A university robotics group needs a small indoor mobile robot for trials of navigation and mapping. It runs on omni wheels, so it can move any way without turning first, and it carries the group's depth camera. The group builds two robots a year, and students run and repair them.

The camera is given: 249 mm wide, 69 deep and 73 high, 0.96 kg, with its own tilt hinge and a 1/4-20 socket under its foot. Its lead (12 V and USB 3.0) goes to an adapter and a computer beside the arena; the computer commands the robot by radio.

The floor is level, hard and dry, at 10 to 35 °C.

| Need | Target |
|---|---|
| Circle swept when turning on the spot | 450 mm at most |
| Height, at any camera tilt | 350 mm at most |
| Camera lens above floor | 240 mm at least |
| Mass with camera | 6 kg at most |
| Clearance over tape and floor joints | 8 mm at least |
| Speed in any direction, at nominal voltage | 0.3 m/s |
| Acceleration | 0.5 m/s² |
| Wheel travel resolved to | 1 mm |
| Supply on board | 11.1 V nominal |
| Running time at 15 W mean, without camera | 1.5 h |
| Emergency stop | Latching, reached from above; cuts the motors without software; release restarts nothing |
| Repair | A motor or a worn tread part replaced alone, with hand tools |
| Materials and bought parts, without camera | 1,500 euros |

The maker is the university workshop. It has welding, sheet-metal work, woodworking, lathes, mills, printers and a laser cutter. Local firms supply castings, mouldings, gears, stampings, grinding, coatings and circuit boards.

## Design

**What the floor asks of the drive**

I size everything at the 6 kg limit, 59 N. Rolling drag at 5% is 2.9 N, and 0.5 m/s² takes another 3 N. In the worst direction only two wheels drive, so each gives 3 N, or 0.15 N·m on a 50 mm radius.

A stiff frame on an imperfect floor can stand on two opposite wheels. Each wheel, shaft and bearing must therefore carry 30 N.

**Four wheels, not three**

Three wheels would save a drive. At the same 137 mm from the middle, though, their support line passes only 68 mm out. The camera sits near the deck's edge, with its mass about 84 mm out, so it could hang beyond that line and leave less in hand when the robot is pushed or hits a sill. Four wheels at right angles put the line at 97 mm, or 90 when the inner roller rows bear.

The wheels are 100 mm across. The gear motor turns at 77 rpm on 11.1 V, which gives 0.40 m/s along an axle and more on a diagonal. An 80 mm wheel would start at 0.32 m/s and fall to about 0.29 when pushing at the limit of grip.

**Keeping wheel loads out of the gearbox**

A wheel straight on the motor's shaft is the simplest drive, but every knock then reaches the gearbox's own bearings. I give each wheel a 6 mm shaft in two 626 bearings, 27 mm between centres, and drive it through a pair of equal spur gears.

The outer roller row touches the floor 60 mm beyond the outer bearing. Bending there is 30 × 60 = 1,800 N·mm, or 85 MPa in the shaft. Even tripled for the collar's sharp corner that is 255 MPa, against about 500 for 42CrMo4, quenched and tempered, in reversed bending. From this load the outer bearing sees 30 × 87 / 27 = 97 N, about a tenth of its static rating.

The gears have module 1 and 36 teeth, so the shafts lie 36 mm apart. At the current limit a motor gives 1.3 N·m, which is 72 N at the teeth.

**Four motors that want the same middle**

A motor with its encoder is 68 mm long and starts 57 mm from the middle, so it ends 11 mm past it. All four could lie flat in a pinwheel with the offset of their gearboxes turned upward, but only 6.5 mm would then remain between each encoder and its neighbour's flank. That is tight for the leads.

So the near and far motors lie beside their axles. The left and right ones sit higher, with their gears 60° up round the axle. Their lowest line is 1.2 mm above the highest line of the low pair.

**Holding two bearings in line**

The inner bearing floats in the motor plate, which also centres the gearbox by its 12 mm boss. One part thus sets the gear centres. The outer bearing locates the shaft in a 10 mm aluminium block, against a shoulder and under two washers.

The motor plate's feet are milled in one piece with it from 30 mm acrylic and reach the block, where two 3 mm dowels line up the seats. Separate brackets would leave that alignment to screw clearance.

**Shutting the gears in**

Open gears with 72 N at the teeth can injure a student's finger or catch a loose lead. Motor plate, block and base already stand round each pair, and a cover of 1.6 mm PA12 closes the rest. It clears the teeth by 1.4 mm and leaves no gap over 2.5 mm to the outside.

The cover's two tabs lie under the block's screws, so it needs none of its own. Deck posts 60 mm from the centreline would stand only 2 mm from a low motor's gear. They stand at 62 mm, which makes room for the cover's wall.

**A rim without gaps**

A roller's crown follows the 50 mm rim and covers 20.8°. Nine rollers in a row stand 40° apart, so one row leaves gaps. A second row, turned by half a pitch, closes them.

A bought wheel with a closed body would have to be replaced whole. Here each row is a plate and a cover that trap loose pins, so one roller can be changed. Plates and covers are powder-printed in PA12, because sixteen of each a year don't pay for an injection mould. The rollers are natural rubber, moulded onto brass bushes. At 144 a year one simple mould serves.

**The stack above**

The base is 200 mm square and 5 mm thick, with its top 22 mm above the floor. Four 110 mm posts carry the electronics deck. The high motor plates reach 110 mm above the floor and the deck begins at 132, which leaves 22 mm for nuts and cables.

Four 80 mm posts carry the top deck. The tallest plug reaches 166 mm and the switch terminals come down to 186, so wires have 20 mm between.

The top deck is 8 mm thick. Post screws sink 4.2 mm into it, clear of the camera's foot. The camera stands toward one edge and leaves the other side free for stop button and main switch.

Milled aluminium would be stiffer, but the cost aim favours acrylic cut on the workshop's own laser. It also insulates the boards.

**Power, and a stop that needs no software**

The run needs 15 × 1.5 = 22.5 Wh. Three 18650 cells of 2.6 Ah in series hold 28.9 Wh, so 78% is used. Each cell has a fuse. A protection board, a 7.5 A fuse and the main switch follow.

A relay and a MOSFET stand in series in the motor supply. The stop button releases both, and only a separate start button pulls them in again. The drivers limit each motor to 2.4 A. The 7.5 A fuse and the drivers' chips aren't in the model yet.

**Bought parts and cables**

Motors, bearings, switches, cells, processor, inertial sensor and radio are bought. The motors are brushed, with 131:1 gearboxes and encoders of 16 counts. That makes 2,096 counts a wheel turn, or 0.15 mm each.

Motor and encoder leads pass the electronics deck through two grommets. Battery, main switch, stop button and controller supply each have a different plug on the power board. No cable crosses a wheel joint, and the camera's lead has a loop of slack for its tilt.

**Assembly and repair**

1. Screw the motors to their plates and stand the low pair in the base, then the high pair.
2. Screw the plates' feet down, and put a spacer and a gear on each motor shaft. Build each axle aside and slide it onto its motor plate. Lower the gear cover over the pair, and fix cover and block with two screws.
3. Stack and close the wheels, then fit them.
4. Wire the electronics deck, add the top deck with its camera, and lower the stack onto the base.
5. Fix it with four screws from beneath and plug in the motors. The cells go in last.

For a motor change, the upper stack comes off first. Two block screws then release the gear cover and the axle with its wheel, and the motor's gear and four screws follow. A low motor lies partly under a high one, which may have to come out too.

**Check against the brief**

| Target | Verdict |
|---|---|
| Swept circle 450 mm | Met: 375 mm, set by a camera corner |
| Height 350 mm | Met: 307 mm with the camera tilted fully up |
| Lens 240 mm | Met: 270 mm with the camera tilted fully down |
| Mass 6 kg | To be tested: 4.7 kg is the working estimate; the parts add up to about 5.4 |
| Clearance 8 mm | Met: 10 mm under the lowest screws |
| Speed 0.3 m/s | Met by calculation: 0.40 m/s unloaded, 0.36 at the grip limit |
| Acceleration 0.5 m/s² | To be tested: 0.15 N·m needed at the wheel, plus what the motors' own rotors take through 131:1; 0.6 rated, about 0.44 before slip at a friction of 0.6 with equal wheel loads |
| Travel to 1 mm | To be tested: counts of 0.15 mm and 0.33 mm of spur-gear play at the rim, plus unknown gearbox play |
| Supply 11.1 V | Met: three cells in series |
| 1.5 h at 15 W | To be tested: 1.9 h from the full rated charge |
| Emergency stop | To be tested: the circuit is described, but its relay, MOSFET and start button aren't modelled, and must first be added to the power board |
| Repair | To be tested: the joints are screwed, but a high motor may have to come out before a low one; "alone" is then missed, and the motors' layout must change |
| 1,500 euros | Not costed, and to be priced before release; acrylic sheet, brushed motors and one gear for all eight places serve it |
| 10 to 35 °C | Not shown: at 10 °C the acrylic seat closes about 0.01 mm on the inner bearing, so a looser fit than H7 must be worked out |

If a wheel jams, the drivers hold its motor at 2.4 A but don't switch it off, so the winding can overheat. The controller's program, not shown yet, must therefore cut off a motor that is driven but gives no counts for half a second. This is to be tried with a held wheel before students run the robot.

These weak spots stay open:
- The wheels have no springs, so a hollow in the floor can unload a driving pair. The group has yet to say how flat its floor is; a poor one needs a rocking axle.
- The posts are thin and have no diagonals, so the stack can twist. Camera shake needs a test, and thicker or braced posts if it spoils the mapping.
- On one side the camera reaches 30 mm past the wheel and meets a wall first. It needs a bumper or a place further in.
- All four motors starting together can draw about 9.5 A for a moment, above the 7.5 A fuse's rating. Its melting curve must be checked, or the drivers' limit lowered.

design.py (build123d, millimetres) builds the pieces and their assembly, and ends with product, the parts list, where each made piece names the folder of its shop programs. Its other words: bodies: what moves as one, the first standing still; joins: how the copies of a body hold; joints: a tree, each at 0 in the pose drawn; holds_by: the pair that keeps a setting, or hand, or load; couples: gears, screws, belts and cables; rolls: how it runs on the floor; cables: drawn only; order: each copy with the way it comes from, and how far; show: about six seconds of the product at work; along: threaded on before the wire is fixed; yearly: how many are made in a year; spec: the ratings, loads, sizes and flows of such a product; drives: what moves each axis. Part 1 of 3:

FILE: design.py
"""Four-wheel omnidirectional research robot with a depth camera."""
import math

from build123d import *


UP = (Align.CENTER, Align.CENTER, Align.MIN)
DOWN = (Align.CENTER, Align.CENTER, Align.MAX)
M3, M4 = 3, 4
CLEAR_M3, CLEAR_M4 = 3.6, 4.5  # ISO 273; M3 is of the coarse series, for acrylic
CLOSE_M3 = 3.2  # of the fine series, which leaves the thin upper posts a seat
CORE_M3 = 2.5
DRILL_POINT = 0.3  # height of a 118 degree point, in diameters
EDGE = 0.5  # broken edges and lead-ins
WASHER = (3.2, 7, 0.5)  # ISO 7089 M3: bore, outside, thickness
LARGE_WASHER = {3: (3.2, 9, 0.8), 6: (6.4, 18, 1.6)}  # ISO 7093
NUT = {3: (5.5, 2.4), 4: (7, 3.2)}  # ISO 4032: across flats, height
LOCK_NUT = {3: (8, 0.7, 5), 4: (10, 0.8, 6)}  # flange nuts with a nylon ring: flange, its thickness and height

# Frame
SHEET = 5
FRAME_W = 200  # side of the base, and the decks across flats
BASE_TOP = 22
CORNER_R = 1
TOP_DECK_T = 8
LOWER_POST_D, LOWER_POST_L = 6, 110
UPPER_POST_D, UPPER_POST_L = 5, 80
POST_THREAD, POST_DRILL = 10, 13
STUD_L, STUD_THREAD = 12, 10  # the foot of an upper post is an M3 stud
POST_FLAT, POST_FLAT_L, POST_FLAT_DROP = 0.5, 8, 16  # two spanner flats below the top end
POST_EDGE = 0.2
POST_X, POST_Y = 62, 70  # 1 mm clear of the low gear covers
FREE_POST_X, FREE_POST_Y = 40, 85
THROUGH_POSTS = [(POST_X, -POST_Y), (-POST_X, POST_Y)]  # an upper post stands on the lower one
SHORT_POSTS = [(-POST_X, -POST_Y), (POST_X, POST_Y)]
FREE_POSTS = [(-FREE_POST_X, -FREE_POST_Y), (FREE_POST_X, FREE_POST_Y)]
LOWER_POSTS, UPPER_POSTS = THROUGH_POSTS + SHORT_POSTS, THROUGH_POSTS + FREE_POSTS
BASE_Z = BASE_TOP - SHEET
DECK_Z = BASE_TOP + LOWER_POST_L
DECK_TOP = DECK_Z + SHEET
TOP_DECK_Z = DECK_TOP + UPPER_POST_L
TOP_DECK_TOP = TOP_DECK_Z + TOP_DECK_T
HEAD_ROOM_D, HEAD_ROOM_DEPTH = 8, 4.2  # counterbores keep the top deck's screws below the camera foot, in the thinnest sheet too

# Omni wheel: two rows of nine rollers
WHEEL_D = 100
AXLE_Z = WHEEL_D / 2
WHEEL_R = 137  # from the robot's middle to the wheel's mid-plane
ROW = 10  # from the mid-plane to a row
ROLLERS = 9
ROLLER_D, ROLLER_L, ROLLER_EDGE = 19, 19, 0.6
ROLLER_RING = (WHEEL_D - ROLLER_D) / 2
ROLLER_ROOM, ROLLER_PLAY = 0.9, 0.3
BUSH_D, BUSH_BORE, BUSH_L = 4.5, 3.1, 19.6
PIN_D, PIN_L, PIN_PLAY = 3, 26, 0.2
SPOKE_R, SPOKE_HALF = 48, 5.5
WEB_R, WEB_HALF = 37, 8
LAND_R, LAND_H = 29, 0.5  # raised land round the bolt circle
WHEEL_BORE = 28
BOLT_R, BOLT_HOLES = 23.75, 12  # the 47.5 mm circle of 100 mm omni wheels
POCKET_AF, POCKET_DEPTH = 7.3, 5
PILOT_D, PILOT_H, PRINT_PLAY = 33, 2, 0.3
PEG_D, PEG_H, PEG_R, PEG_ANGLE = 3, 2, 18.5, 15
STAGGER = 60  # turns the inner row by half a roller pitch and two bolt holes
WHEEL_HALF = ROW + WEB_HALF

# Gear motor, 37 mm, 131:1
MOTOR_D, MOTOR_GEARS_L = 37, 24
MOTOR_CAN_D, MOTOR_CAN_L = 34.5, 31
MOTOR_OFF = 7  # of the shaft from the middle of the gearbox
MOTOR_SHAFT_L, MOTOR_FLAT_L = 22, 15.5
MOTOR_BOSS_D, MOTOR_BOSS_H, MOTOR_BOSS_PLAY = 12, 6, 0.04
MOTOR_RING, MOTOR_THREAD = 31, 3  # screws that go deeper than this meet the gears
ENCODER_L, ENCODER_PLUG, ENCODER_PLUG_OFF, ENCODER_PITCH = 13, (15, 6, 9), 11, 2
MOTOR_HOLES = [(MOTOR_RING / 2 * math.cos(math.radians(a)), MOTOR_RING / 2 * math.sin(math.radians(a)) - MOTOR_OFF) for a in (30, 150, 210, 330)]

# Drive: sizes along a wheel's axis count from the robot's middle
MODULE, TEETH, PRESSURE_ANGLE, BACKLASH = 1, 36, 20, 0.06
CENTRES = MODULE * TEETH
GEAR_FACE, GEAR_L, GEAR_HUB_D, GEAR_SCREW_Z = 6, 14, 22, 10
GEAR_RECESS_D, GEAR_RECESS_DEPTH = 28, 3
BORE, SHAFT_D, FLAT = 6, 5.99, 2.5  # D shaft of 6 mm, 5.5 over the flat
BEARING_D, BEARING_W, BEARING_RING_D = 19, 6, 10.2  # 626
BEARING_SHOULDER_D = 15
RETAINERS, RETAINER_THREAD, RETAINER_DRILL = [(0, -12.5), (0, 12.5)], 6.5, 8  # two washers hold the outer bearing on its shoulder
SPACER_D, SPACER_BORE, SPACER_L = 9, 6.1, 5
CLIP_D, CLIP_T, GROOVE_D, GROOVE_W = 11, 0.7, 5, 0.75  # DIN 6799 5
SHAFT_TAIL, CLIP_PLAY, CENTRE_D = 2.5, 0.2, 2
COLLAR_D, COLLAR_L = 9, 5  # the shaft's collar and its gear hold the outer bearing between them, with the wheel on or off
MOTOR_R, PLATE_T = 57, 5
PLATE_OUT = MOTOR_R + PLATE_T
SPACER_R = MOTOR_R + BEARING_W  # the inner bearing and the motor's boss both end here
GEAR_R = SPACER_R + SPACER_L - GEAR_RECESS_DEPTH
BLOCK_R = GEAR_R + GEAR_L + SPACER_L
COLLAR_R = BLOCK_R + BEARING_W
HUB_R = COLLAR_R + COLLAR_L
SHAFT_R = MOTOR_R - SHAFT_TAIL
GROOVE_Z, COLLAR_Z = SHAFT_TAIL - CLIP_PLAY, COLLAR_R - SHAFT_R
FLANGE_D, FLANGE_T, FLANGE_HOLES = 58, 4, 6
BARREL_D = 26
SPIGOT_D, SPIGOT_L = 27.7, 4
HUB_SEAT = WHEEL_R - WHEEL_HALF - HUB_R
HUB_L = HUB_SEAT + SPIGOT_L
HUB_SCREWS_Z = (5, 13)
SHAFT_L = HUB_R + HUB_L - SHAFT_R
FLAT_L = 8
GEAR_FLAT = (GEAR_R + GEAR_SCREW_Z - SHAFT_R - FLAT_L / 2, GEAR_R + GEAR_SCREW_Z - SHAFT_R + FLAT_L / 2)
HUB_FLAT = (HUB_R + HUB_SCREWS_Z[0] - SHAFT_R - FLAT_L / 2, HUB_R + HUB_SCREWS_Z[1] - SHAFT_R + FLAT_L / 2)
SET_SCREW_L = 8
FLAT_ANGLE = 60  # from a wheel's first spoke to its shaft's flat
AXLE_H = AXLE_Z - BASE_TOP

# Bearing blocks
BLOCK_L, BLOCK_H, BLOCK_T = 76, 46, 10
EAR_L, EAR_H, EAR_FILLET, EAR_HOLE = 14, 6, 3.5, 46
BLOCK_OFFSET = 15
BLOCK_RIM, BLOCK_BOSS, BLOCK_POCKET_DEPTH, BLOCK_POCKET_R = 3.5, 25, 7.5, 6  # pockets on the gear side
DOWEL_D, DOWEL_L, DOWEL_X, DOWEL_Y = 3, 12, 37, 3  # two dowels line a block up with its motor plate
DOWEL_TIGHT, DOWEL_FREE, DOWEL_CORE, DOWEL_REAM, DOWEL_DRILL = 2.98, 3.05, 2.8, 6.7, 7.3  # pressed into the block, sliding in the plate

# Motor plates: the low motors lie beside their axles, the high ones cross above them
PLATE_TOP = 22
TAB_L, TAB_H, TAB_PLAY = 10, 4.8, 0.3
LOBE_HALF, LOBE_R, PLATE_R = 22, 10, 2
FOOT_L, FOOT_H = 20, 6
ROOT_R, FOOT_ROOT = 3.5, 2  # inside corners
FOOT_W = BLOCK_R - PLATE_OUT  # the feet are of a piece with the plate, and reach the bearing block
FOOT_HOLE_IN, FOOT_HOLE_OUT = 8, 6  # from the plate's end, and from its face
COVER_HALF, COVER_T, COVER_TAB, COVER_LAP = 22, 1.6, 2, 8  # gear covers: from a gear's middle to the outside, wall, and the tabs' thickness and hold on the wall
COVER_R = PLATE_OUT + PRINT_PLAY
LOW = dict(span=(-26, 56), tabs=(3, 27), bearing=0, motor_turn=-90, block=BLOCK_OFFSET)
HIGH = dict(span=(-52, 52), tabs=(-23, 23), bearing=60, motor_turn=180, block=0)
# Name, heading, kind and wheel angle
DRIVES = [("near", 0, LOW, 36), ("right", 90, HIGH, 16), ("far", 180, LOW, 30), ("left", 270, HIGH, 23)]

# Electronics
BOARD_T, BOARD_R, BOARD_HOLE, BOARD_INSET = 1.6, 2, 3.2, 4
STANDOFF_D, STANDOFF_H = 6, 5
DRIVER_SIZE, DRIVER_AT = (44, 48), (-75, 2)
CONTROLLER_SIZE, CONTROLLER_AT = (80, 52), (0, 8)
POWER_SIZE, POWER_AT = (84, 48), (-8, 63)
TRAY_WALL, TRAY_FLOOR, TRAY_H, TRAY_BOSS = 2, 2, 9, 8
# Sockets: kind and place on the board
DRIVER_SOCKETS = {"J1": ("VH2", -6, 16), "J2": ("XH5", 0.5, -19), "J3": ("XH2", -7.6, 3.5), "J4": ("XH2", 7.4, 3.5)}
CONTROLLER_SOCKETS = {"J1": ("PH4", 20, 21), "J2": ("XH4", -23, -21), "J3": ("XH4", -8, -21), "J4": ("XH4", 8, -21), "J5": ("XH4", 23, -21), "J6": ("XH5", -22, -10), "J7": ("XH5", 22, -10)}
POWER_SOCKETS = {"J1": ("XT30", 25, -19), "J2": ("MSTB", 27, 10), "J3": ("VH2", -26, -18), "J4": ("VH2", -14, -18), "J5": ("XH3", -6, 20), "J6": ("PH4", -32, -4)}
# Poles, pitch, body length, width and height, mated height. Battery, main switch, stop button and the controller's supply each have a kind that fits nowhere else.
PLUGS = {"XH2": (2, 2.5, 7.4, 5.75, 7, 11), "XH3": (3, 2.5, 9.9, 5.75, 7, 11), "XH4": (4, 2.5, 12.4, 5.75, 7, 11), "XH5": (5, 2.5, 14.9, 5.75, 7, 11),
         "PH4": (4, 2, 9.9, 4.5, 6, 8), "VH2": (2, 3.96, 8.6, 8.5, 9.4, 16.5), "XT30": (2, 5, 10.2, 5.2, 10, 17), "MSTB": (2, 5.08, 12.2, 8.6, 12, 22)}
SOCKET_WALL, SOCKET_FLOOR, SOCKET_TAIL, PLUG_GRIP = 0.8, 2, 3.4, 0.04
SOCKET_PINS = {"XH": (0.64, 1), "PH": (0.5, 0.75), "VH": (1.14, 1.7), "XT": (1.2, 1.8), "MS": (1, 1.4)}  # side of the pin, and its hole
HEADER_PITCH, HEADER_H = 2.54, 8.5  # the modules plug into headers; their places are the headers'
NANO_SIZE, NANO_AT, NANO_PINS, NANO_ROWS, NANO_LIFT = (43.2, 17.8), (-15, 8.5), 15, 15.24, 11  # Arduino Nano
NANO_USB, NANO_USB_OUT = (9, 7.7, 4), 1.5  # its mini-B socket
IMU_SIZE, IMU_AT = (21, 16), (0, -15.5)  # GY-521 module
RADIO_SIZE, RADIO_AT = (37, 16), (13, 6)  # HC-06 module, with its aerial past the board's edge
HOLDER_SIZE, HOLDER_AT, HOLDER_WALL, HOLDER_SIDE = (77, 61, 20), (8, -64), 1.5, 1.1
CELL_D, CELL_L, CELL_PITCH = 18.4, 65, 20  # 18650
CELL_Z = HOLDER_WALL + CELL_D / 2
HOLDER_RIB, HOLDER_LIP, HOLDER_NOTCH = (1.2, 9), (0.8, 2), (20, 10)
HOLDER_HOLES, HOLDER_SINK_D, HOLDER_SCREW_L = [(-18, -20), (18, 20)], 5.6, 10  # the screws lie under the cells, so they are of nylon
CONTACT_D, CONTACT_T, CONTACT_BUTTON, RIVET_D, RIVET_BORE, RIVET_HEAD_D = 12, 0.4, 1, 3, 1.8, 5
SPRING_L = HOLDER_SIZE[0] - 2 * (HOLDER_WALL + CONTACT_T) - CONTACT_BUTTON - CELL_L
SPRING_WIRE, SPRING_BITE, SPRING_TIP_R = 0.7, 0.2, 3
BRAID_W, BRAID_T = 2.5, 0.6  # copper braid of 1 mm2 takes the current past each steel coil
FUSE_D, FUSE_L, FUSE_WIRE, FUSE_OFF, FUSE_BEND, FUSE_TAIL = 3.2, 7, 0.8, 2.5, 1, 13  # a fuse at each cell's minus contact
THERMISTOR_D, THERMISTOR_L, THERMISTOR_X = 2.5, 10, 24
THERMISTOR_Z = CELL_Z - math.sqrt(((CELL_D + THERMISTOR_D) / 2) ** 2 - (CELL_PITCH / 2) ** 2)  # it touches two cells from below
PAD_SIZE, PAD_SLIT = (10, 4, 6), (1, 3)  # its foam pad straddles a rib, in a notch
GUARD_SIZE, GUARD_AT = (17, 36), (58, -47)  # protection board
SWITCH_AT, SWITCH_D, SWITCH_CASE, SWITCH_BUSH, SWITCH_TILT = (55, 55), 12, (29, 17.5, 20), 12, 13
SWITCH_PIVOT, SWITCH_BALL, SWITCH_LEVER, SWITCH_TIP_D = 7.8, 4.3, 17.5, 6
SWITCH_KEYWAY, SWITCH_NUT, SWITCH_TABS, SWITCH_TAB_L = (0.9, 1.9), (14, 2.5), (-9.5, 0), 8
STOP_AT, STOP_D, STOP_COLLAR, STOP_HEAD, STOP_RISE, STOP_TRAVEL = (-5, 72), 16, (20, 5), (30, 14), 27, 4  # on the top deck, behind the camera
STOP_STEM_D, STOP_NECK, STOP_DEPTH, STOP_TAB_PITCH, STOP_TAB_L = 13, 9.5, 28, (8.8, 13.3), 6
STOP_NUT, STOP_PANEL = (20, 4), 2  # the unit is drawn for a 2 mm panel, and takes up to 3.5
PANEL_PLAY, PANEL_T = 0.2, 3  # counterbores thin the decks for the switches and the grommets
LEAD_HOLES = [(-24, -27), (52, 36)]
GROMMET_HOLE, GROMMET_BORE, GROMMET_D, GROMMET_LIP = 20, 15, 25, 2
GROMMET_SEAT_D, SWITCH_SEAT_D = GROMMET_D + 1, STOP_COLLAR[0] + 2

# Depth camera: the foot's origin is its 1/4-20 tripod socket
CAMERA_AT, CAMERA_YAW, CAMERA_TILT = (-47, -58), -56, 5.5
CAMERA_L, CAMERA_W, CAMERA_H, CAMERA_BEVEL = 249, 66, 42, 3
CAMERA_FRONT, PIVOT_Z, HEAD_LIFT = -40, 22, 8.5
KNUCKLE_D, KNUCKLE_L, HINGE_PIN_D = 12, 50, 5
WINDOW_T = 1.5
LENS_X, LENS_Z, LENS_RIM_D, LENS_D, LENS_DEPTH = -97, 19, 29, 9, 7
LENS_CONE_D, LENS_LEDGE = 25, 2.5
LAMP_X, LAMP_Z, LAMP_D = 104, 20.5, 13.5
BAR_FRONT, BAR_W, BAR_Z, BAR_H = -43, 18, 7, 11.5
NECK_FRONT, NECK_BACK, NECK_HALF, NECK_TAIL, NECK_H = -34, 26, 56, 30, 26
RIB_PITCH, RIB_W, RIB_ANGLE, RIB_DEPTH, VENT_DEPTH = 4, 1.6, 45, 0.8, 2
END_VENT, TOP_VENT = (58, 37), (90, 30)
FAN_VENT, HINGE_PIN_L, NECK_TAIL_H, BAR_PAD = (40, 34), 66, 20, (12, 12, 2)
TRIPOD_D, TRIPOD_PITCH, TRIPOD_DEPTH, TRIPOD_HOLE, TRIPOD_SCREW_L = 6.35, 1.27, 8, 6.8, 14.3  # 4.7 enters the socket, as ISO 1222 has it
LEAD_D, LEAD_Y = 6, 55
LEAD_X, LEAD_LOOP = 28, 30  # outlet, and a loop of slack for the tilt
FERRITE_X, FERRITE_D, FERRITE_L = 108, 16, 26
P_CLIP_X, P_CLIP_W, P_CLIP_T, P_CLIP_HOLE, P_CLIP_END = 55, 10, 1.2, 11, 16


def polar(r, angle):
    return r * math.cos(math.radians(angle)), r * math.sin(math.radians(angle))


def spot(place, x=0, y=0, z=0):
    return tuple(round(v, 3) for v in (place * Pos(x, y, z)).position)


def way(place, x=0, y=0, z=1):
    return [round(v, 5) for v in (place * Pos(x, y, z)).position - place.position]


def corners(size):
    return [(i * (size[0] / 2 - BOARD_INSET), j * (size[1] / 2 - BOARD_INSET)) for i in (-1, 1) for j in (-1, 1)]


def drive_frame(heading):
    """Origin on the robot's middle at axle height; z runs out along the axle, y is up."""
    return Rot(0, 0, heading) * Pos(0, 0, AXLE_Z) * Rot(90, 0, 0)


def motor_seat(kind):
    return Pos(*polar(CENTRES, kind["bearing"])) * Rot(0, 0, kind["motor_turn"])


def feet_of(kind):
    return kind["span"][0] + FOOT_L / 2, kind["span"][1] - FOOT_L / 2


def foot_holes(kind):
    return kind["span"][0] + FOOT_HOLE_IN, kind["span"][1] - FOOT_HOLE_IN


def dowels_of(offset):
    return [(offset + x, DOWEL_Y - AXLE_H) for x in (-DOWEL_X, DOWEL_X)]


def motor_gear_angle(kind, wheel_angle):
    """A gap faces the wheel gear's tooth, and the set screw points up to within one tooth."""
    pitch = 360 / TEETH
    return 90 + (2 * kind["bearing"] + pitch / 2 - wheel_angle - FLAT_ANGLE) % pitch


FRAMES = [drive_frame(heading) for _, heading, _, _ in DRIVES]
KINDS = [kind for _, _, kind, _ in DRIVES]
WHEELS = [f * Pos(0, 0, WHEEL_R) * Rot(0, 0, d[3]) for f, d in zip(FRAMES, DRIVES)]
AXLES = [f * Rot(0, 0, d[3] + FLAT_ANGLE) for f, d in zip(FRAMES, DRIVES)]
MOTORS = [f * Pos(0, 0, MOTOR_R) * motor_seat(k) for f, k in zip(FRAMES, KINDS)]
MOTOR_AXLES = [f * Pos(*polar(CENTRES, d[2]["bearing"])) * Rot(0, 0, motor_gear_angle(d[2], d[3])) for f, d in zip(FRAMES, DRIVES)]
ROWS = [w * side * Pos(0, 0, ROW) for w in WHEELS for side in (Pos(), Rot(0, 0, STAGGER) * Rot(180, 0, 0))]
ROLLER_SEATS = [Rot(0, 0, (k + 0.5) * 360 / ROLLERS) * Pos(ROLLER_RING, 0, 0) * Rot(90, 0, 0) for k in range(ROLLERS)]
ROLLER_PLACES = [row * seat for row in ROWS for seat in ROLLER_SEATS]
HUB_BOLTS = [w * Pos(*polar(BOLT_R, a)) for w in WHEELS for a in (0, 120, 240)]
ROW_BOLTS = [w * Pos(*polar(BOLT_R, a)) for w in WHEELS for a in (90, 210, 330)]
FEET = [f * Pos(x, -AXLE_H, PLATE_OUT + FOOT_HOLE_OUT) * Rot(-90, 0, 0) for f, k in zip(FRAMES, KINDS) for x in foot_holes(k)]
EARS = [f * Pos(k["block"] + x, -AXLE_H, BLOCK_R + BLOCK_T / 2) * Rot(-90, 0, 0) for f, k in zip(FRAMES, KINDS) for x in (-EAR_HOLE, EAR_HOLE)]
DRIVERS = [Rot(0, 0, a) * Pos(*DRIVER_AT, DECK_TOP + STANDOFF_H) for a in (0, 180)]
POWER = Pos(*POWER_AT, DECK_TOP + STANDOFF_H)
CONTROLLER = Pos(*CONTROLLER_AT, DECK_TOP + TRAY_H - BOARD_T)
HOLDER = Pos(*HOLDER_AT, DECK_TOP)
RAISED_HOLES = [b * Pos(*c) for b in DRIVERS for c in corners(DRIVER_SIZE)] + [POWER * Pos(*c) for c in corners(POWER_SIZE)]
TRAY_HOLES = [CONTROLLER * Pos(*c) for c in corners(CONTROLLER_SIZE)]
DECK_BOLTS = [spot(p)[:2] for p in RAISED_HOLES + TRAY_HOLES]
HOLDER_BOLTS = [spot(HOLDER, *h)[:2] for h in HOLDER_HOLES]
BOARDS = {"Driver board-1": (DRIVERS[0], DRIVER_SOCKETS), "Driver board-2": (DRIVERS[1], DRIVER_SOCKETS), "Controller board-1": (CONTROLLER, CONTROLLER_SOCKETS), "Power board-1": (POWER, POWER_SOCKETS)}
SOCKETS = {(board, ref): (kind, place * Pos(x, y, BOARD_T)) for board, (place, sockets) in BOARDS.items() for ref, (kind, x, y) in sockets.items()}
CELLS = [HOLDER * Pos(0, (k - 1) * CELL_PITCH, CELL_Z) * Rot(0, 0, 180 * (k + 1)) * Rot(0, 90, 0) for k in range(3)]
CELL_TOP = HOLDER_SIZE[0] / 2 - HOLDER_WALL - CONTACT_T - CONTACT_BUTTON
SWITCH = Pos(*SWITCH_AT, TOP_DECK_Z)
LEVER = SWITCH * Pos(0, 0, SWITCH_PIVOT) * Rot(0, -SWITCH_TILT, 0)
STOP = Pos(*STOP_AT, TOP_DECK_Z + PANEL_T)
THERMISTOR = HOLDER * Pos(THERMISTOR_X, CELL_PITCH / 2, THERMISTOR_Z)
EYELETS = [HOLDER * Rot(0, 0, 180 * k) * Pos(HOLDER_SIZE[0] / 2, (k - 1) * CELL_PITCH, CELL_Z) for k in range(3)]  # outside each minus contact; x points out
CELL_FUSES = [p * Pos(0, 0, (FUSE_WIRE - RIVET_BORE) / 2) * Rot(180 * k, 0, 0) for k, p in enumerate(EYELETS[:2])]
LEAD_FUSE = EYELETS[2] * Pos(0, 0, (FUSE_WIRE - RIVET_BORE) / 2) * Rot(90, 0, 0)
CAMERA = Pos(*CAMERA_AT, TOP_DECK_TOP) * Rot(0, 0, CAMERA_YAW)
HEAD = CAMERA * Pos(0, 0, PIVOT_Z) * Rot(CAMERA_TILT, 0, 0)
P_CLIP = CAMERA * Pos(P_CLIP_X, LEAD_Y) * Rot(0, 0, 90)
P_CLIP_BOLT = P_CLIP * Pos(P_CLIP_HOLE, 0)
LEAD_Z = P_CLIP_T + LEAD_D / 2


def sockets_of(kind):
    return [place for k, place in SOCKETS.values() if k == kind]


# ---------------------------------------------------------------- frame

def make_base_plate():
    with BuildPart() as base:
        with BuildSketch():
            RectangleRounded(FRAME_W, FRAME_W, CORNER_R)
            with Locations(*LOWER_POSTS, *[spot(p)[:2] for p in FEET]):
                Circle(CLEAR_M3 / 2, mode=Mode.SUBTRACT)
            with Locations(*[spot(p)[:2] for p in EARS]):
                Circle(CLEAR_M4 / 2, mode=Mode.SUBTRACT)
            with Locations(*[Rot(0, 0, heading) * Pos(x, -MOTOR_R - PLATE_T / 2) for _, heading, kind, _ in DRIVES for x in kind["tabs"]]):
                Rectangle(TAB_L + 2 * ROOT_R + TAB_PLAY, PLATE_T + TAB_PLAY, mode=Mode.SUBTRACT)
        extrude(amount=SHEET)
    return base.part


def deck_outline():
    with BuildSketch() as outline:
        RegularPolygon(FRAME_W / 2, 8, major_radius=False, rotation=22.5)
        fillet(outline.vertices(), CORNER_R)
    return outline.sketch


def make_electronics_deck():
    with BuildPart() as deck:
        extrude(deck_outline(), amount=SHEET)
        with Locations(*SHORT_POSTS, *DECK_BOLTS, *HOLDER_BOLTS):
            Hole(CLEAR_M3 / 2)
        with Locations(*UPPER_POSTS):
            Hole(CLOSE_M3 / 2)
        with Locations(*[(x, y, SHEET) for x, y in LEAD_HOLES]):
            CounterBoreHole(GROMMET_HOLE / 2, GROMMET_SEAT_D / 2, SHEET - PANEL_T)
    return deck.part


def make_top_deck():
    key_depth, key_w = SWITCH_KEYWAY
    with BuildPart() as deck:
        extrude(deck_outline(), amount=TOP_DECK_T)
        with Locations(*[(x, y, TOP_DECK_T) for x, y in UPPER_POSTS]):
            CounterBoreHole(CLOSE_M3 / 2, HEAD_ROOM_D / 2, HEAD_ROOM_DEPTH)
        with Locations(CAMERA_AT):
            Hole(TRIPOD_HOLE / 2)  # for a 1/4-20 tripod screw
        with Locations(spot(P_CLIP_BOLT)[:2]):
            Hole(CLEAR_M4 / 2)
        with Locations(STOP_AT):
            Hole((STOP_D + PANEL_PLAY) / 2)
        with Locations((*STOP_AT, PANEL_T), (*SWITCH_AT, PANEL_T)):
            Cylinder(SWITCH_SEAT_D / 2, TOP_DECK_T, align=UP, mode=Mode.SUBTRACT)
        with BuildSketch(), Locations(SWITCH_AT):  # a key keeps the toggle switch from turning
            Circle((SWITCH_D + PANEL_PLAY) / 2)
            with Locations((SWITCH_D / 2, 0)):
                Rectangle(2 * (key_depth - PANEL_PLAY), key_w - 2 * PANEL_PLAY, mode=Mode.SUBTRACT)
        extrude(amount=TOP_DECK_T, mode=Mode.SUBTRACT)
    return deck.part


def blind_hole(d, depth, core, drilled):
    """A tapped or reamed hole, and the drilled one that goes before it."""
    with BuildPart() as hole:
        Cylinder(d / 2, depth, align=DOWN)
        Cylinder(core / 2, drilled, align=DOWN)
        with Locations((0, 0, -drilled)):
            Cone(0, core / 2, DRILL_POINT * core, align=DOWN)
    return hole.part


def post(d, length):
    hole = blind_hole(M3, POST_THREAD, CORE_M3, POST_DRILL)
    with BuildPart() as rod:
        Cylinder(d / 2, length, align=UP)
        chamfer(rod.edges().filter_by(GeomType.CIRCLE), POST_EDGE)
        with Locations((0, 0, length)):
            add(hole, mode=Mode.SUBTRACT)
        with Locations((0, 0, length - POST_FLAT_DROP)), PolarLocations(d / 2, 2):
            Box(2 * POST_FLAT, d, POST_FLAT_L, align=DOWN, mode=Mode.SUBTRACT)
    return rod.part


def make_lower_post():
    body, hole = post(LOWER_POST_D, LOWER_POST_L), blind_hole(M3, POST_THREAD, CORE_M3, POST_DRILL)
    with BuildPart() as rod:
        add(body)
        with Locations(Rot(180, 0, 0)):
            add(hole, mode=Mode.SUBTRACT)
    return rod.part


def make_upper_post():
    body = post(UPPER_POST_D, UPPER_POST_L)
    with BuildPart() as rod:
        add(body)
        Cylinder(M3 / 2, STUD_L, align=DOWN)
        chamfer(rod.edges().sort_by(Axis.Z)[0], EDGE)
    return rod.part


# ---------------------------------------------------------------- drives

def block_outline(offset):
    """The axle is the origin; the block's middle lies offset beside it."""
    with BuildSketch() as outline:
        with Locations((offset, -AXLE_H)):
            Rectangle(BLOCK_L, BLOCK_H, align=(Align.CENTER, Align.MIN))
            Rectangle(BLOCK_L + 2 * EAR_L, EAR_H, align=(Align.CENTER, Align.MIN))
        roots = outline.vertices().group_by(Axis.Y)[1].sort_by(Axis.X)[1:3]
        fillet(roots, EAR_FILLET)
        fillet([v for v in outline.vertices() if v.Y > 0 or abs(v.X - offset) > EAR_HOLE], CORNER_R)
    return outline.sketch


def block_pockets(offset):
    """Middle and size of each pocket, on those sides of the bearing that have room for one."""
    spans = [(side, BLOCK_L / 2 + side * offset - BLOCK_RIM - BLOCK_BOSS / 2) for side in (-1, 1)]
    return [((side * (BLOCK_BOSS + width) / 2, BLOCK_H / 2 - AXLE_H), (width, BLOCK_H - 2 * BLOCK_RIM)) for side, width in spans if width > 2 * BLOCK_POCKET_R]


def bearing_block(offset):
    tapped, reamed = blind_hole(M3, RETAINER_THREAD, CORE_M3, RETAINER_DRILL), blind_hole(DOWEL_TIGHT, DOWEL_REAM, DOWEL_CORE, DOWEL_DRILL)
    with BuildPart() as block:
        extrude(block_outline(offset), amount=BLOCK_T)
        Hole(BEARING_SHOULDER_D / 2)
        Cylinder(BEARING_D / 2, BEARING_W, align=UP, mode=Mode.SUBTRACT)  # H7 seat of the 626 bearing that locates the shaft
        levels = block.edges().group_by(Axis.Z)
        chamfer(levels[0] + levels[-1], EDGE)
        with BuildSketch():
            for middle, size in block_pockets(offset):
                with Locations(middle):
                    RectangleRounded(*size, BLOCK_POCKET_R)
        extrude(amount=BLOCK_POCKET_DEPTH, mode=Mode.SUBTRACT)
        with Locations(*[Pos(x, y) * Rot(180, 0, 0) for x, y in RETAINERS]):
            add(tapped, mode=Mode.SUBTRACT)
        with Locations(*[Pos(x, y) * Rot(180, 0, 0) for x, y in dowels_of(offset)]):
            add(reamed, mode=Mode.SUBTRACT)
        with BuildSketch(Plane.XZ.offset(AXLE_H)):
            with Locations(*[(offset + x, BLOCK_T / 2) for x in (-EAR_HOLE, EAR_HOLE)]):
                Circle(CLEAR_M4 / 2)
        extrude(amount=-EAR_H, mode=Mode.SUBTRACT)
    return block.part


def make_centred_bearing_block():
    return bearing_block(HIGH["block"])


def make_offset_bearing_block():
    return bearing_block(LOW["block"])


def plate_outline(kind):
    """The axle is the origin."""
    left, right = kind["span"]
    middle = (motor_seat(kind) * Pos(0, -MOTOR_OFF)).position
    with BuildSketch() as outline:
        with Locations((left, -AXLE_H)):
            Rectangle(right - left, AXLE_H + PLATE_TOP, align=Align.MIN)
        fillet(outline.vertices().group_by(Axis.Y)[-1], PLATE_R)
        if middle.Y > PLATE_TOP:  # a lobe carries the high motor
            with Locations((middle.X, 0)):
                Rectangle(2 * LOBE_HALF, middle.Y + LOBE_HALF, align=(Align.CENTER, Align.MIN))
            fillet(outline.vertices().group_by(Axis.Y)[-1], LOBE_R)
            fillet(outline.vertices().filter_by_position(Axis.Y, PLATE_TOP - 1, PLATE_TOP + 1).sort_by(Axis.X)[1:3], ROOT_R)
        with Locations(*[(x, -AXLE_H) for x in kind["tabs"]]):
            Rectangle(TAB_L, TAB_H, align=(Align.CENTER, Align.MAX))
        fillet(outline.vertices().group_by(Axis.Y)[1].sort_by(Axis.X)[1:-1], ROOT_R)
    return outline.sketch


def motor_plate(kind):
    outline, reamed = plate_outline(kind), blind_hole(DOWEL_FREE, DOWEL_REAM, DOWEL_CORE, DOWEL_DRILL)
    with BuildPart() as plate:
        Box(FRAME_W, FRAME_W, PLATE_T, align=UP)
        for side, x in zip((-1, 1), feet_of(kind)):  # the feet begin oversize, so that their root fillets run out through the outline
            with Locations((x + side * FOOT_ROOT, FOOT_H / 2 - AXLE_H - FOOT_ROOT, PLATE_T)):
                Box(FOOT_L + 2 * FOOT_ROOT, FOOT_H + 2 * FOOT_ROOT, FOOT_W, align=UP)
        fillet([e for w in plate.faces().filter_by(Axis.Z).sort_by(Axis.Z)[1].inner_wires() for e in w.edges()], FOOT_ROOT)
        extrude(outline, amount=PLATE_T + FOOT_W, mode=Mode.INTERSECT)
        Hole(BEARING_D / 2)  # H7; the 626 bearing floats in it
        chamfer(plate.edges().filter_by(lambda e: e.is_closed).sort_by(Axis.Z)[-1], EDGE)
        with Locations(motor_seat(kind)):
            Hole(MOTOR_BOSS_D / 2)  # H7; the gearbox's boss sets the gears' centres
            with Locations(*MOTOR_HOLES):  # 31 mm circle of the 37 mm gearbox
                Hole(CLEAR_M3 / 2)
        with Locations(*[(x, y, PLATE_T + FOOT_W) for x, y in dowels_of(kind["block"])]):
            add(reamed, mode=Mode.SUBTRACT)
        with BuildSketch(Plane.XZ.offset(AXLE_H)):
            with Locations(*[(x, PLATE_T + FOOT_HOLE_OUT) for x in foot_holes(kind)]):
                Circle(CLEAR_M3 / 2)
        extrude(amount=-FOOT_H, mode=Mode.SUBTRACT)
    return plate.part


def make_low_motor_plate():
    return motor_plate(LOW)


def make_high_motor_plate():
    return motor_plate(HIGH)


def cover_outline(kind, half):
    """The axle is the origin; half is the room round a gear's middle."""
    (x, y), foot = polar(CENTRES, kind["bearing"]), EAR_H - AXLE_H
    left, right = 2 * kind["block"] - x - half, x + half
    step = [(x - half, y + half), (x - half, half)] if y > 0 else []  # a high motor's gear stands above the block
    with BuildSketch() as outline:
        Polygon((left, foot), (right, foot), (right, y + half), *step, (left, half), align=None)
        fillet([v for v in outline.vertices() if v.Y > 0], CORNER_R)
    return outline.sketch


def gear_cover(kind):
    """It closes what the motor plate, the bearing block and the base leave open round a pair of gears."""
    outer, inner = cover_outline(kind, COVER_HALF), cover_outline(kind, COVER_HALF - COVER_T)
    middle, foot, depth = kind["block"], EAR_H - AXLE_H, FOOT_W - 2 * PRINT_PLAY
    wall = polar(CENTRES, kind["bearing"])[0] + COVER_HALF - COVER_T / 2 - middle
    ear, end = BLOCK_L / 2 + EAR_FILLET + EDGE, BLOCK_L / 2 + EAR_L - CORNER_R
    with BuildPart() as cover:
        extrude(outer, amount=depth)
        extrude(inner, amount=depth - COVER_T, mode=Mode.SUBTRACT)
        with Locations((middle, foot, depth)):  # the bearing block closes this opening
            Box(BLOCK_L - 2 * BLOCK_RIM, 2 * (BLOCK_H - EAR_H - EDGE), 3 * COVER_T, mode=Mode.SUBTRACT)
        with Locations((middle, foot)):  # clears the root fillets of the plate's feet
            Box(FRAME_W, 2 * FOOT_ROOT, 2 * FOOT_ROOT, mode=Mode.SUBTRACT)
        for side in (-1, 1):  # tabs that lie on the block's ears
            for start, length in ((wall, COVER_LAP), (ear, COVER_LAP + PRINT_PLAY + BLOCK_T)):
                with Locations((middle + side * (start + end) / 2, foot, depth - COVER_LAP)):
                    Box(end - start, COVER_TAB, length, align=(Align.CENTER, Align.MIN, Align.MIN))
        with BuildSketch(Plane.XZ.offset(-foot)):
            with Locations(*[(middle + x, BLOCK_R + BLOCK_T / 2 - COVER_R) for x in (-EAR_HOLE, EAR_HOLE)]):
                Circle(CLEAR_M4 / 2)
        extrude(amount=-COVER_TAB, mode=Mode.SUBTRACT)
    return cover.part


def make_low_gear_cover():
    return gear_cover(LOW)


def make_high_gear_cover():
    return gear_cover(HIGH)


def gear_outline():
    pitch_r = MODULE * TEETH / 2
    base_r, root_r, tip_r = pitch_r * math.cos(math.radians(PRESSURE_ANGLE)), pitch_r - 1.25 * MODULE, pitch_r + MODULE

    def involute(r):
        a = math.acos(base_r / r)
        return math.degrees(math.tan(a) - a)

    def half(r):
        return math.degrees((math.pi * MODULE / 2 - BACKLASH) / (2 * pitch_r)) + involute(pitch_r) - involute(max(r, base_r))

    radii = [root_r + (tip_r - root_r) * k / 4 for k in range(5)]
    pitch = 360 / TEETH
    with BuildSketch() as outline:
        with BuildLine():
            for a in (k * pitch for k in range(TEETH)):
                Spline(*[polar(r, a - half(r)) for r in radii])
                ThreePointArc(polar(tip_r, a - half(tip_r)), polar(tip_r, a), polar(tip_r, a + half(tip_r)))
                Spline(*[polar(r, a + half(r)) for r in reversed(radii)])
                ThreePointArc(polar(root_r, a + half(root_r)), polar(root_r, a + pitch / 2), polar(root_r, a + pitch - half(root_r)))
        make_face()
    return outline.sketch


def make_spur_gear():
    with BuildPart() as gear:
        extrude(gear_outline(), amount=GEAR_FACE)
        Cylinder(GEAR_HUB_D / 2, GEAR_L, align=UP)
        Hole(BORE / 2)
        Cylinder(GEAR_RECESS_D / 2, GEAR_RECESS_DEPTH, align=UP, mode=Mode.SUBTRACT)
        rings = gear.edges().filter_by(GeomType.CIRCLE).filter_by(lambda e: e.is_closed)
        chamfer(rings.group_by(Axis.Z)[-1] + rings.filter_by(lambda e: e.radius < BORE).sort_by(Axis.Z)[:1], EDGE)
        with BuildSketch(Plane.YZ):
            with Locations((0, GEAR_SCREW_Z)):
                Circle(M4 / 2)  # M4 set screw
        extrude(amount=GEAR_HUB_D, mode=Mode.SUBTRACT)
    return gear.part


def make_wheel_shaft():
    with BuildPart() as shaft:
        Cylinder(SHAFT_D / 2, SHAFT_L, align=UP)
        chamfer(shaft.edges().filter_by(GeomType.CIRCLE), EDGE)
        with Locations((0, 0, COLLAR_Z)):
            Cylinder(COLLAR_D / 2, COLLAR_L, align=UP)
        with Locations(Pos(0, 0, SHAFT_L), Rot(180, 0, 0)):  # centres
            Cone(0, CENTRE_D / 2, CENTRE_D / 2, align=DOWN, mode=Mode.SUBTRACT)
        with BuildSketch(Plane.XY.offset(GROOVE_Z)):
            Circle(SHAFT_D)
            Circle(GROOVE_D / 2, mode=Mode.SUBTRACT)
        extrude(amount=-GROOVE_W, mode=Mode.SUBTRACT)
        for start, end in (GEAR_FLAT, HUB_FLAT):
            with Locations((FLAT, 0, start)):
                Box(SHAFT_D, SHAFT_D, end - start, align=(Align.MIN, Align.CENTER, Align.MIN), mode=Mode.SUBTRACT)
    return shaft.part


def sleeve(d, bore, length, align=UP):
    with BuildPart() as ring:
        Cylinder(d / 2, length, align=align)
        Hole(bore / 2)
    return ring.part


def make_shaft_spacer():
    return sleeve(SPACER_D, SPACER_BORE, SPACER_L)


def make_wheel_hub():
    flange_z = HUB_SEAT - FLANGE_T
    with BuildPart() as hub:
        with BuildSketch(Plane.XZ) as section:
            Polygon((BORE / 2, 0), (BARREL_D / 2, 0), (BARREL_D / 2, flange_z), (FLANGE_D / 2, flange_z),
                    (FLANGE_D / 2, HUB_SEAT), (SPIGOT_D / 2, HUB_SEAT), (SPIGOT_D / 2, HUB_L), (BORE / 2, HUB_L), align=None)
            outer = [(BORE / 2, 0), (BARREL_D / 2, 0), (FLANGE_D / 2, flange_z), (FLANGE_D / 2, HUB_SEAT), (SPIGOT_D / 2, HUB_L)]
            chamfer([v for v in section.vertices() if any(math.dist((v.X, v.Y), p) < 0.01 for p in outer)], EDGE)
        revolve(axis=Axis.Z)
        with PolarLocations(BOLT_R, FLANGE_HOLES):
            Hole(CLEAR_M4 / 2)
        with BuildSketch(Plane.YZ):
            with Locations(*[(0, z) for z in HUB_SCREWS_Z]):
                Circle(M4 / 2)  # M4 set screws
        extrude(amount=BARREL_D, mode=Mode.SUBTRACT)
    return hub.part


# ---------------------------------------------------------------- omni wheel

def barrel_section(d, length, bore=0):
    """Half section of a roller, whose crown follows the wheel's rim."""
    end_r = math.sqrt((ROLLER_RING + d / 2) ** 2 - (length / 2) ** 2) - ROLLER_RING
    with BuildSketch(Plane.XZ) as section:
        with BuildLine():
            Polyline((end_r, -length / 2), (bore / 2, -length / 2), (bore / 2, length / 2), (end_r, length / 2))
            ThreePointArc((end_r, length / 2), (d / 2, 0), (end_r, -length / 2))
        make_face()
    return section.sketch


def make_roller():
    with BuildPart() as roller:
        revolve(barrel_section(ROLLER_D, ROLLER_L, BUSH_D), Axis.Z)
        fillet(roller.edges().filter_by(GeomType.CIRCLE).filter_by(lambda e: e.is_closed and e.radius > BUSH_D), ROLLER_EDGE)
    return roller.part


def make_roller_bush():
    return sleeve(BUSH_D, BUSH_BORE, BUSH_L, Align.CENTER)


def roller_pocket():
    with BuildPart() as pocket:
        revolve(barrel_section(ROLLER_D + 2 * ROLLER_ROOM, BUSH_L + 2 * ROLLER_PLAY), Axis.Z)
        Cylinder((PIN_D + PIN_PLAY) / 2, PIN_L + 2 * ROLLER_PLAY)
    return pocket.part


def spoked_half(side):
    """Half of a row, on one side of the plane of the roller pins."""
    pocket = roller_pocket()
    with BuildPart() as half:
        with BuildSketch(Plane.XZ):
            Polygon((0, 0), (SPOKE_R, 0), (SPOKE_R, side * SPOKE_HALF), (WEB_R, side * (WEB_HALF - LAND_H)), (LAND_R, side * (WEB_HALF - LAND_H)),
                    (LAND_R, side * WEB_HALF), (0, side * WEB_HALF), align=None)
        revolve(axis=Axis.Z)
        with Locations(*ROLLER_SEATS):
            add(pocket, mode=Mode.SUBTRACT)
    return half.part


def make_wheel_plate():
    spokes = spoked_half(-1)
    with BuildPart() as plate:
        add(spokes)
        Cylinder(LAND_R, ROW, align=DOWN)  # boss that keeps the rows apart
        Cylinder(PILOT_D / 2, PILOT_H, align=UP)
        chamfer(plate.edges().group_by(Axis.Z)[-1], EDGE)
        with Locations((0, 0, -ROW)):  # pegs and holes stagger two plates that lie back to back
            with PolarLocations(PEG_R, 3, PEG_ANGLE):
                Cylinder(PEG_D / 2, PEG_H, align=DOWN)
            with PolarLocations(PEG_R, 3, STAGGER - PEG_ANGLE):
                Cylinder((PEG_D + PRINT_PLAY) / 2, PEG_H + EDGE, align=UP, mode=Mode.SUBTRACT)
        chamfer(plate.edges().group_by(Axis.Z)[0], EDGE)
        Hole(WHEEL_BORE / 2)
        with PolarLocations(BOLT_R, BOLT_HOLES):
            Hole(CLEAR_M4 / 2)
    return plate.part


def make_wheel_cover():
    spokes = spoked_half(1)
    with BuildPart() as cover:
        add(spokes)
        Hole(WHEEL_BORE / 2)
        chamfer(cover.edges().filter_by(lambda e: e.is_closed).group_by(Axis.Z)[-1].sort_by(SortBy.RADIUS)[0], EDGE)
        Cylinder((PILOT_D + PRINT_PLAY) / 2, PILOT_H + PRINT_PLAY, align=UP, mode=Mode.SUBTRACT)
        with PolarLocations(BOLT_R, BOLT_HOLES):
            Hole(CLEAR_M4 / 2)
        with BuildSketch(Plane.XY.offset(WEB_HALF)):
            with PolarLocations(BOLT_R, BOLT_HOLES):
                RegularPolygon(POCKET_AF / 2, 6, major_radius=False)  # takes an M4 nut or cap head
        extrude(amount=-POCKET_DEPTH, mode=Mode.SUBTRACT)
    return cover.part


# ---------------------------------------------------------------- boards

def board(size, sockets):
    with BuildPart() as bare:
        with BuildSketch():
            RectangleRounded(*size, BOARD_R)
            with Locations(*corners(size)):
                Circle(BOARD_HOLE / 2, mode=Mode.SUBTRACT)
            for kind, x, y in sockets.values():
                poles, pitch = PLUGS[kind][:2]
                with Locations((x, y)), GridLocations(pitch, 0, poles, 1):
                    Circle(SOCKET_PINS[kind[:2]][1] / 2, mode=Mode.SUBTRACT)
        extrude(amount=BOARD_T)
    return bare.part


def make_driver_board():
    return board(DRIVER_SIZE, DRIVER_SOCKETS)


def make_controller_board():
    return board(CONTROLLER_SIZE, CONTROLLER_SOCKETS)


def make_power_board():
    return board(POWER_SIZE, POWER_SOCKETS)


def make_controller_tray():
    room = [v + 2 * PRINT_PLAY for v in CONTROLLER_SIZE]
    with BuildPart() as tray:
        with BuildSketch():
            RectangleRounded(*[v + 2 * TRAY_WALL for v in room], BOARD_R + TRAY_WALL)
        extrude(amount=TRAY_H)
        chamfer(tray.edges().group_by(Axis.Z)[0], EDGE)
        with BuildSketch(Plane.XY.offset(TRAY_H)):
            RectangleRounded(*room, BOARD_R)
        extrude(amount=-BOARD_T, mode=Mode.SUBTRACT)
        with BuildSketch(Plane.XY.offset(TRAY_FLOOR)) as well:  # room for the leads, between four corner pads
            Rectangle(*room)
            with GridLocations(*room, 2, 2):
                Rectangle(2 * TRAY_BOSS, 2 * TRAY_BOSS, mode=Mode.SUBTRACT)
            fillet(well.vertices(), BOARD_R)
        extrude(amount=TRAY_H, mode=Mode.SUBTRACT)
        with Locations(*corners(CONTROLLER_SIZE)):
            Hole(CLEAR_M3 / 2)
    return tray.part


# ---------------------------------------------------------------- bought: fasteners and bearings

def screw(d, length, head_d, head_h, crown, key=0):
    with BuildPart() as bolt:
        Cylinder(head_d / 2, head_h, align=UP)
        fillet(bolt.edges().sort_by(Axis.Z)[-1], crown)
        Cylinder(d / 2, length, align=DOWN)
        chamfer(bolt.edges().sort_by(Axis.Z)[0], 0.12 * d)
        with BuildSketch(Plane.XY.offset(head_h)):
            if key:
                RegularPolygon(key / 2, 6, major_radius=False)
            else:
                Rectangle(d, d / 4)
                Rectangle(d / 4, d)
        extrude(amount=-0.55 * head_h, mode=Mode.SUBTRACT)
    return bolt.part


def make_pan_screw(d, length):
    return screw(d, length, *{3: (5.6, 2.4, 1.3), 4: (8, 3.1, 1.7)}[d])


def make_cap_screw(length):
    return screw(4, length, 7, 4, 0.4, key=3)


def make_button_screw(length):
    return screw(3, length, 5.7, 1.65, 1.4, key=2)


def with_washer(bolt, washer=WASHER):
    """ISO 10644: the washer is captive under the head, and its underside is the origin."""
    _, outside, thickness = washer
    with BuildPart() as captive:
        Cylinder(outside / 2, thickness, align=UP)
        with Locations((0, 0, thickness)):
            add(bolt)
    return captive.part


def make_tripod_screw():
    return screw(TRIPOD_D, TRIPOD_SCREW_L, 12, 3.5, 2, key=4)


def make_holder_screw():
    with BuildPart() as bolt:
        Cone(M3 / 2, HOLDER_SINK_D / 2, (HOLDER_SINK_D - M3) / 2, align=DOWN)
        Cylinder(M3 / 2, HOLDER_SCREW_L, align=DOWN)
        Box(HOLDER_SINK_D, HOLDER_SINK_D, 0.1, align=DOWN, mode=Mode.SUBTRACT)
        with BuildSketch():
            Rectangle(M3, M3 / 4)
            Rectangle(M3 / 4, M3)
        extrude(amount=-1, mode=Mode.SUBTRACT)
    return bolt.part


def make_set_screw(d, length):
    with BuildPart() as grub:
        Cylinder(d / 2, length, align=DOWN)
        chamfer(grub.edges().sort_by(Axis.Z)[0], 0.12 * d)
        with BuildSketch():
            RegularPolygon(d / 4, 6, major_radius=False)
        extrude(amount=-0.6 * d, mode=Mode.SUBTRACT)
    return grub.part


def make_nut(d):
    with BuildPart() as nut:
        with BuildSketch():
            RegularPolygon(NUT[d][0] / 2, 6, major_radius=False)
            Circle(d / 2, mode=Mode.SUBTRACT)
        extrude(amount=NUT[d][1])
    return nut.part


def make_lock_nut(d):
    body, (flange, rim, height) = make_nut(d), LOCK_NUT[d]
    with BuildPart() as nut:
        Cylinder(0.47 * NUT[d][0], height, align=UP)  # collar with the nylon ring
        fillet(nut.edges().sort_by(Axis.Z)[-1], 0.1 * d)
        Cylinder(flange / 2, rim, align=UP)
        with Locations((0, 0, rim)):
            add(body)
        Hole(d / 2)
    return nut.part


def make_washer(bore, outside, thickness):
    return sleeve(outside, bore, thickness)


def make_pin(d, length):
    with BuildPart() as pin:
        Cylinder(d / 2, length, align=UP)
        chamfer(pin.edges().filter_by(GeomType.CIRCLE), 0.3)
    return pin.part


def make_e_clip():
    with BuildPart() as clip:
        with BuildSketch():
            Circle(CLIP_D / 2)
            Circle(GROOVE_D / 2, mode=Mode.SUBTRACT)
            Rectangle(CLIP_D, 0.82 * GROOVE_D, align=(Align.MIN, Align.CENTER), mode=Mode.SUBTRACT)
        extrude(amount=CLIP_T)
    return clip.part


def make_bearing_inner_ring():
    return sleeve(BEARING_RING_D, BORE, BEARING_W)


def make_bearing_outer_ring():
    with BuildPart() as ring:
        Cylinder(BEARING_D / 2, BEARING_W, align=UP)
        chamfer(ring.edges().filter_by(GeomType.CIRCLE), 0.3)
        Hole(BEARING_RING_D / 2 + 0.05)
    return ring.part


# ---------------------------------------------------------------- bought: motor and electrics

def make_gear_motor():
    with BuildPart() as motor:
        with Locations((0, -MOTOR_OFF)):
            Cylinder(MOTOR_D / 2, 3, align=DOWN)  # front plate
            Cylinder(MOTOR_D / 2 - 0.3, MOTOR_GEARS_L, align=DOWN)
            with Locations((0, 0, -MOTOR_GEARS_L)):
                Cylinder(MOTOR_D / 2, 1, align=UP)
                Cylinder(MOTOR_CAN_D / 2, MOTOR_CAN_L, align=DOWN)
            with PolarLocations(MOTOR_RING / 2, 6, 30):
                Cylinder(M3 / 2, MOTOR_THREAD + 1, align=DOWN, mode=Mode.SUBTRACT)
        fillet(motor.edges().filter_by(GeomType.CIRCLE).group_by(Axis.Z)[0], 1)
        Cylinder((MOTOR_BOSS_D - MOTOR_BOSS_PLAY) / 2, MOTOR_BOSS_H, align=UP)
        Cylinder(BORE / 2 + 0.03, 2 * MOTOR_BOSS_H, mode=Mode.SUBTRACT)
    return motor.part


def make_motor_shaft():
    with BuildPart() as shaft:
        with Locations((0, 0, MOTOR_SHAFT_L)):
            Cylinder(SHAFT_D / 2, MOTOR_SHAFT_L + MOTOR_BOSS_H - 0.1, align=DOWN)
        chamfer(shaft.edges().group_by(Axis.Z)[-1], EDGE)
        with Locations((FLAT, 0, MOTOR_SHAFT_L)):
            Box(BORE, BORE, MOTOR_FLAT_L, align=(Align.MIN, Align.CENTER, Align.MAX), mode=Mode.SUBTRACT)
    return shaft.part


def make_motor_encoder():
    with BuildPart() as encoder:
        with Locations((0, -MOTOR_OFF, -MOTOR_GEARS_L - MOTOR_CAN_L)):
            Cylinder(MOTOR_CAN_D / 2 - 1, 4, align=DOWN)  # brush cap and Hall board
            Cylinder(7, ENCODER_L, align=DOWN)  # cover of the magnet disc
            with Locations((0, -ENCODER_PLUG_OFF)):
                Box(*ENCODER_PLUG, align=DOWN)  # keyed plug for six wires
    return encoder.part


def make_socket(kind):
    poles, pitch, length, width, height, _ = PLUGS[kind]
    pin = SOCKET_PINS[kind[:2]][0]
    with BuildPart() as socket:
        Box(length, width, height, align=UP)
        with GridLocations(pitch, 0, poles, 1):
            Box(pin, pin, SOCKET_TAIL, align=DOWN)
        with Locations((0, 0, SOCKET_FLOOR)):
            Box(length - 2 * SOCKET_WALL, width - 2 * SOCKET_WALL, height, align=UP, mode=Mode.SUBTRACT)
            with Locations((0, -width / 2)):
                Box(1.6, width, height, align=UP, mode=Mode.SUBTRACT)  # keyway
    return socket.part


def make_plug(kind):
    poles, pitch, length, width, _, mated = PLUGS[kind]
    with BuildPart() as plug:
        with Locations((0, 0, SOCKET_FLOOR)):
            Box(length - 2 * SOCKET_WALL + PLUG_GRIP, width - 2 * SOCKET_WALL, mated - SOCKET_FLOOR, align=UP)
            Box(1.4, width / 2, mated - SOCKET_FLOOR, align=(Align.CENTER, Align.MAX, Align.MIN))  # key
        with Locations((0, 0, mated)):
            Box(length, width - 2 * SOCKET_WALL, 1, align=DOWN)  # grip
            with GridLocations(pitch, 0, poles, 1):
                Box(0.8 * pitch, 0.8 * pitch, 1, mode=Mode.SUBTRACT)
    return plug.part


def make_processor_module():
    length = NANO_SIZE[0]
    with BuildPart() as nano:
        with GridLocations(0, NANO_ROWS, 1, 2):
            Box(NANO_PINS * HEADER_PITCH, HEADER_PITCH, NANO_LIFT, align=UP)
        with Locations((0, 0, NANO_LIFT)):
            Box(*NANO_SIZE, BOARD_T, align=UP)
        with Locations((0, 0, NANO_LIFT + BOARD_T)):
            Box(7, 7, 1, rotation=(0, 0, 45), align=UP)
            with Locations(((NANO_USB[0] - length) / 2 - NANO_USB_OUT, 0)):
                Box(*NANO_USB, align=UP)
            with Locations((length / 2 - HEADER_PITCH, 0)):  # programming header
                Box(2 * HEADER_PITCH, 3 * HEADER_PITCH, HEADER_PITCH, align=UP)
                with GridLocations(HEADER_PITCH, HEADER_PITCH, 2, 3):
                    Box(0.64, 0.64, HEADER_H, align=UP)
    return nano.part

def make_inertial_sensor():
    length, width = IMU_SIZE
    with BuildPart() as sensor:
        Box(8 * HEADER_PITCH, HEADER_PITCH, HEADER_H, align=UP)
        with Locations((0, width / 2 - 1.5, HEADER_H)):
            Box(length, width, BOARD_T, align=UP)
            Box(4, 4, BOARD_T + 1, align=UP)
    return sensor.part


def make_radio_module():
    length, width = RADIO_SIZE
    with BuildPart() as radio:
        Box(HEADER_PITCH, 4 * HEADER_PITCH, HEADER_H, align=UP)
        with Locations((length / 2 - 1.5, 0, HEADER_H)):
            Box(length, width, BOARD_T, align=UP)
            Box(27, 13, BOARD_T + 1.2, align=UP)
    return radio.part


def make_cell_thermistor():
    with BuildPart() as probe:
        Cylinder(THERMISTOR_D / 2, THERMISTOR_L, rotation=(0, 90, 0))
        fillet(probe.edges().filter_by(GeomType.CIRCLE), THERMISTOR_D / 4)
    return probe.part


def make_thermistor_pad():
    with BuildPart() as foam:
        Box(*PAD_SIZE, align=UP)
        Box(PAD_SIZE[0], *PAD_SLIT, align=UP, mode=Mode.SUBTRACT)
        with Locations((0, 0, THERMISTOR_Z - HOLDER_WALL)):  # the cells press the probe a third into the foam above the rib
            Cylinder(THERMISTOR_D / 2, PAD_SIZE[0], rotation=(0, 90, 0), mode=Mode.SUBTRACT)
    return foam.part


def make_large_grommet():
    with BuildPart() as grommet:
        with Locations((0, 0, GROMMET_LIP / 2), (0, 0, -PANEL_T - GROMMET_LIP / 2)):
            Cylinder(GROMMET_D / 2, GROMMET_LIP)
        fillet(grommet.edges().filter_by(GeomType.CIRCLE), 0.4 * GROMMET_LIP)
        Cylinder(GROMMET_HOLE / 2, PANEL_T, align=DOWN)
        Hole(GROMMET_BORE / 2)
        fillet(grommet.edges().filter_by(GeomType.CIRCLE).filter_by(lambda e: abs(e.radius - GROMMET_BORE / 2) < 0.01), 0.2 * GROMMET_LIP)
    return grommet.part


def make_protection_board():
    with BuildPart() as guard:
        Box(*GUARD_SIZE, 2, align=UP)  # with its foam tape
        with GridLocations(7, 8, 2, 2):
            Box(5, 6, 3.5, align=UP)
    return guard.part


def make_battery_holder():
    length, width, height = HOLDER_SIZE
    inside = length - 2 * HOLDER_WALL, width - 2 * HOLDER_SIDE
    with BuildPart() as tray:
        Box(length, width, height, align=UP)
        fillet(tray.edges().filter_by(Axis.Z), CORNER_R)
        with Locations((0, 0, HOLDER_WALL)):
            Box(*inside, height - HOLDER_WALL - HOLDER_LIP[1], align=UP, mode=Mode.SUBTRACT)
            Box(inside[0], inside[1] - 2 * HOLDER_LIP[0], height, align=UP, mode=Mode.SUBTRACT)  # between the lips of the side walls
            with GridLocations(0, CELL_PITCH, 1, 2):
                Box(inside[0], *HOLDER_RIB, align=UP)  # ribs between the cells
        with Locations((0, 0, height)):
            Box(HOLDER_NOTCH[0], 2 * width, HOLDER_NOTCH[1], align=DOWN, mode=Mode.SUBTRACT)  # room for fingers
        with Locations((THERMISTOR_X, CELL_PITCH / 2, HOLDER_WALL + PAD_SLIT[1])):
            Box(PAD_SIZE[0] + 2 * PANEL_PLAY, PAD_SIZE[1], height, align=UP, mode=Mode.SUBTRACT)  # cut for the thermistor
        with Locations(*[(x, y, HOLDER_WALL) for x, y in HOLDER_HOLES]):
            CounterSinkHole(BOARD_HOLE / 2, HOLDER_SINK_D / 2, counter_sink_angle=90)
        with Locations(*[Pos(0, (k - 1) * CELL_PITCH, CELL_Z) * Rot(0, 90, 0) for k in range(3)]):
            Hole(RIVET_D / 2)  # for the contacts
    return tray.part


def contact(plane_z):
    """A contact plate with its eyelet through the holder's end wall, which lies at +z."""
    with BuildPart() as plate:
        with Locations((0, 0, plane_z)):
            Cylinder(CONTACT_D / 2, CONTACT_T, align=DOWN)
            Cylinder(RIVET_D / 2, HOLDER_WALL, align=UP)
        with Locations((0, 0, plane_z + HOLDER_WALL)):
            Cylinder(RIVET_HEAD_D / 2, CONTACT_T, align=UP)
        Hole(RIVET_BORE / 2)
    return plate.part


def make_plus_contact():
    plate = contact(CONTACT_BUTTON + CONTACT_T)
    with BuildPart() as plus:
        add(plate)
        Cylinder(3, CONTACT_BUTTON, align=UP)
    return plus.part


def make_spring_contact():
    plate = contact(SPRING_L + CONTACT_T)
    rise = SPRING_L + SPRING_BITE - SPRING_WIRE / 2
    coil = Helix(pitch=rise / 4, height=rise, radius=SPRING_TIP_R, center=(0, 0, SPRING_WIRE / 2 - SPRING_BITE), cone_angle=15)
    with BuildPart() as spring:
        with BuildSketch(Plane(coil @ 0, z_dir=coil % 0)):
            Circle(SPRING_WIRE / 2)
        sweep(path=coil, is_frenet=True)
        add(plate)
    return spring.part


def make_spring_bypass():
    """It is soldered into the coil's first turn and onto the contact plate, and folds as the coil does."""
    reach = math.sqrt((SPRING_TIP_R - SPRING_WIRE / 2) ** 2 - (BRAID_W / 2) ** 2)
    half, low, high = reach - BRAID_T, BRAID_T / 2, SPRING_L - BRAID_T / 2
    with BuildPart() as braid:
        with BuildSketch(Plane.XZ):
            with BuildLine():
                FilletPolyline((reach, low), (-half, low), (half, high), (-reach, high), radius=BRAID_T)
            trace(line_width=BRAID_T)
        extrude(amount=BRAID_W / 2, both=True)
    return braid.part
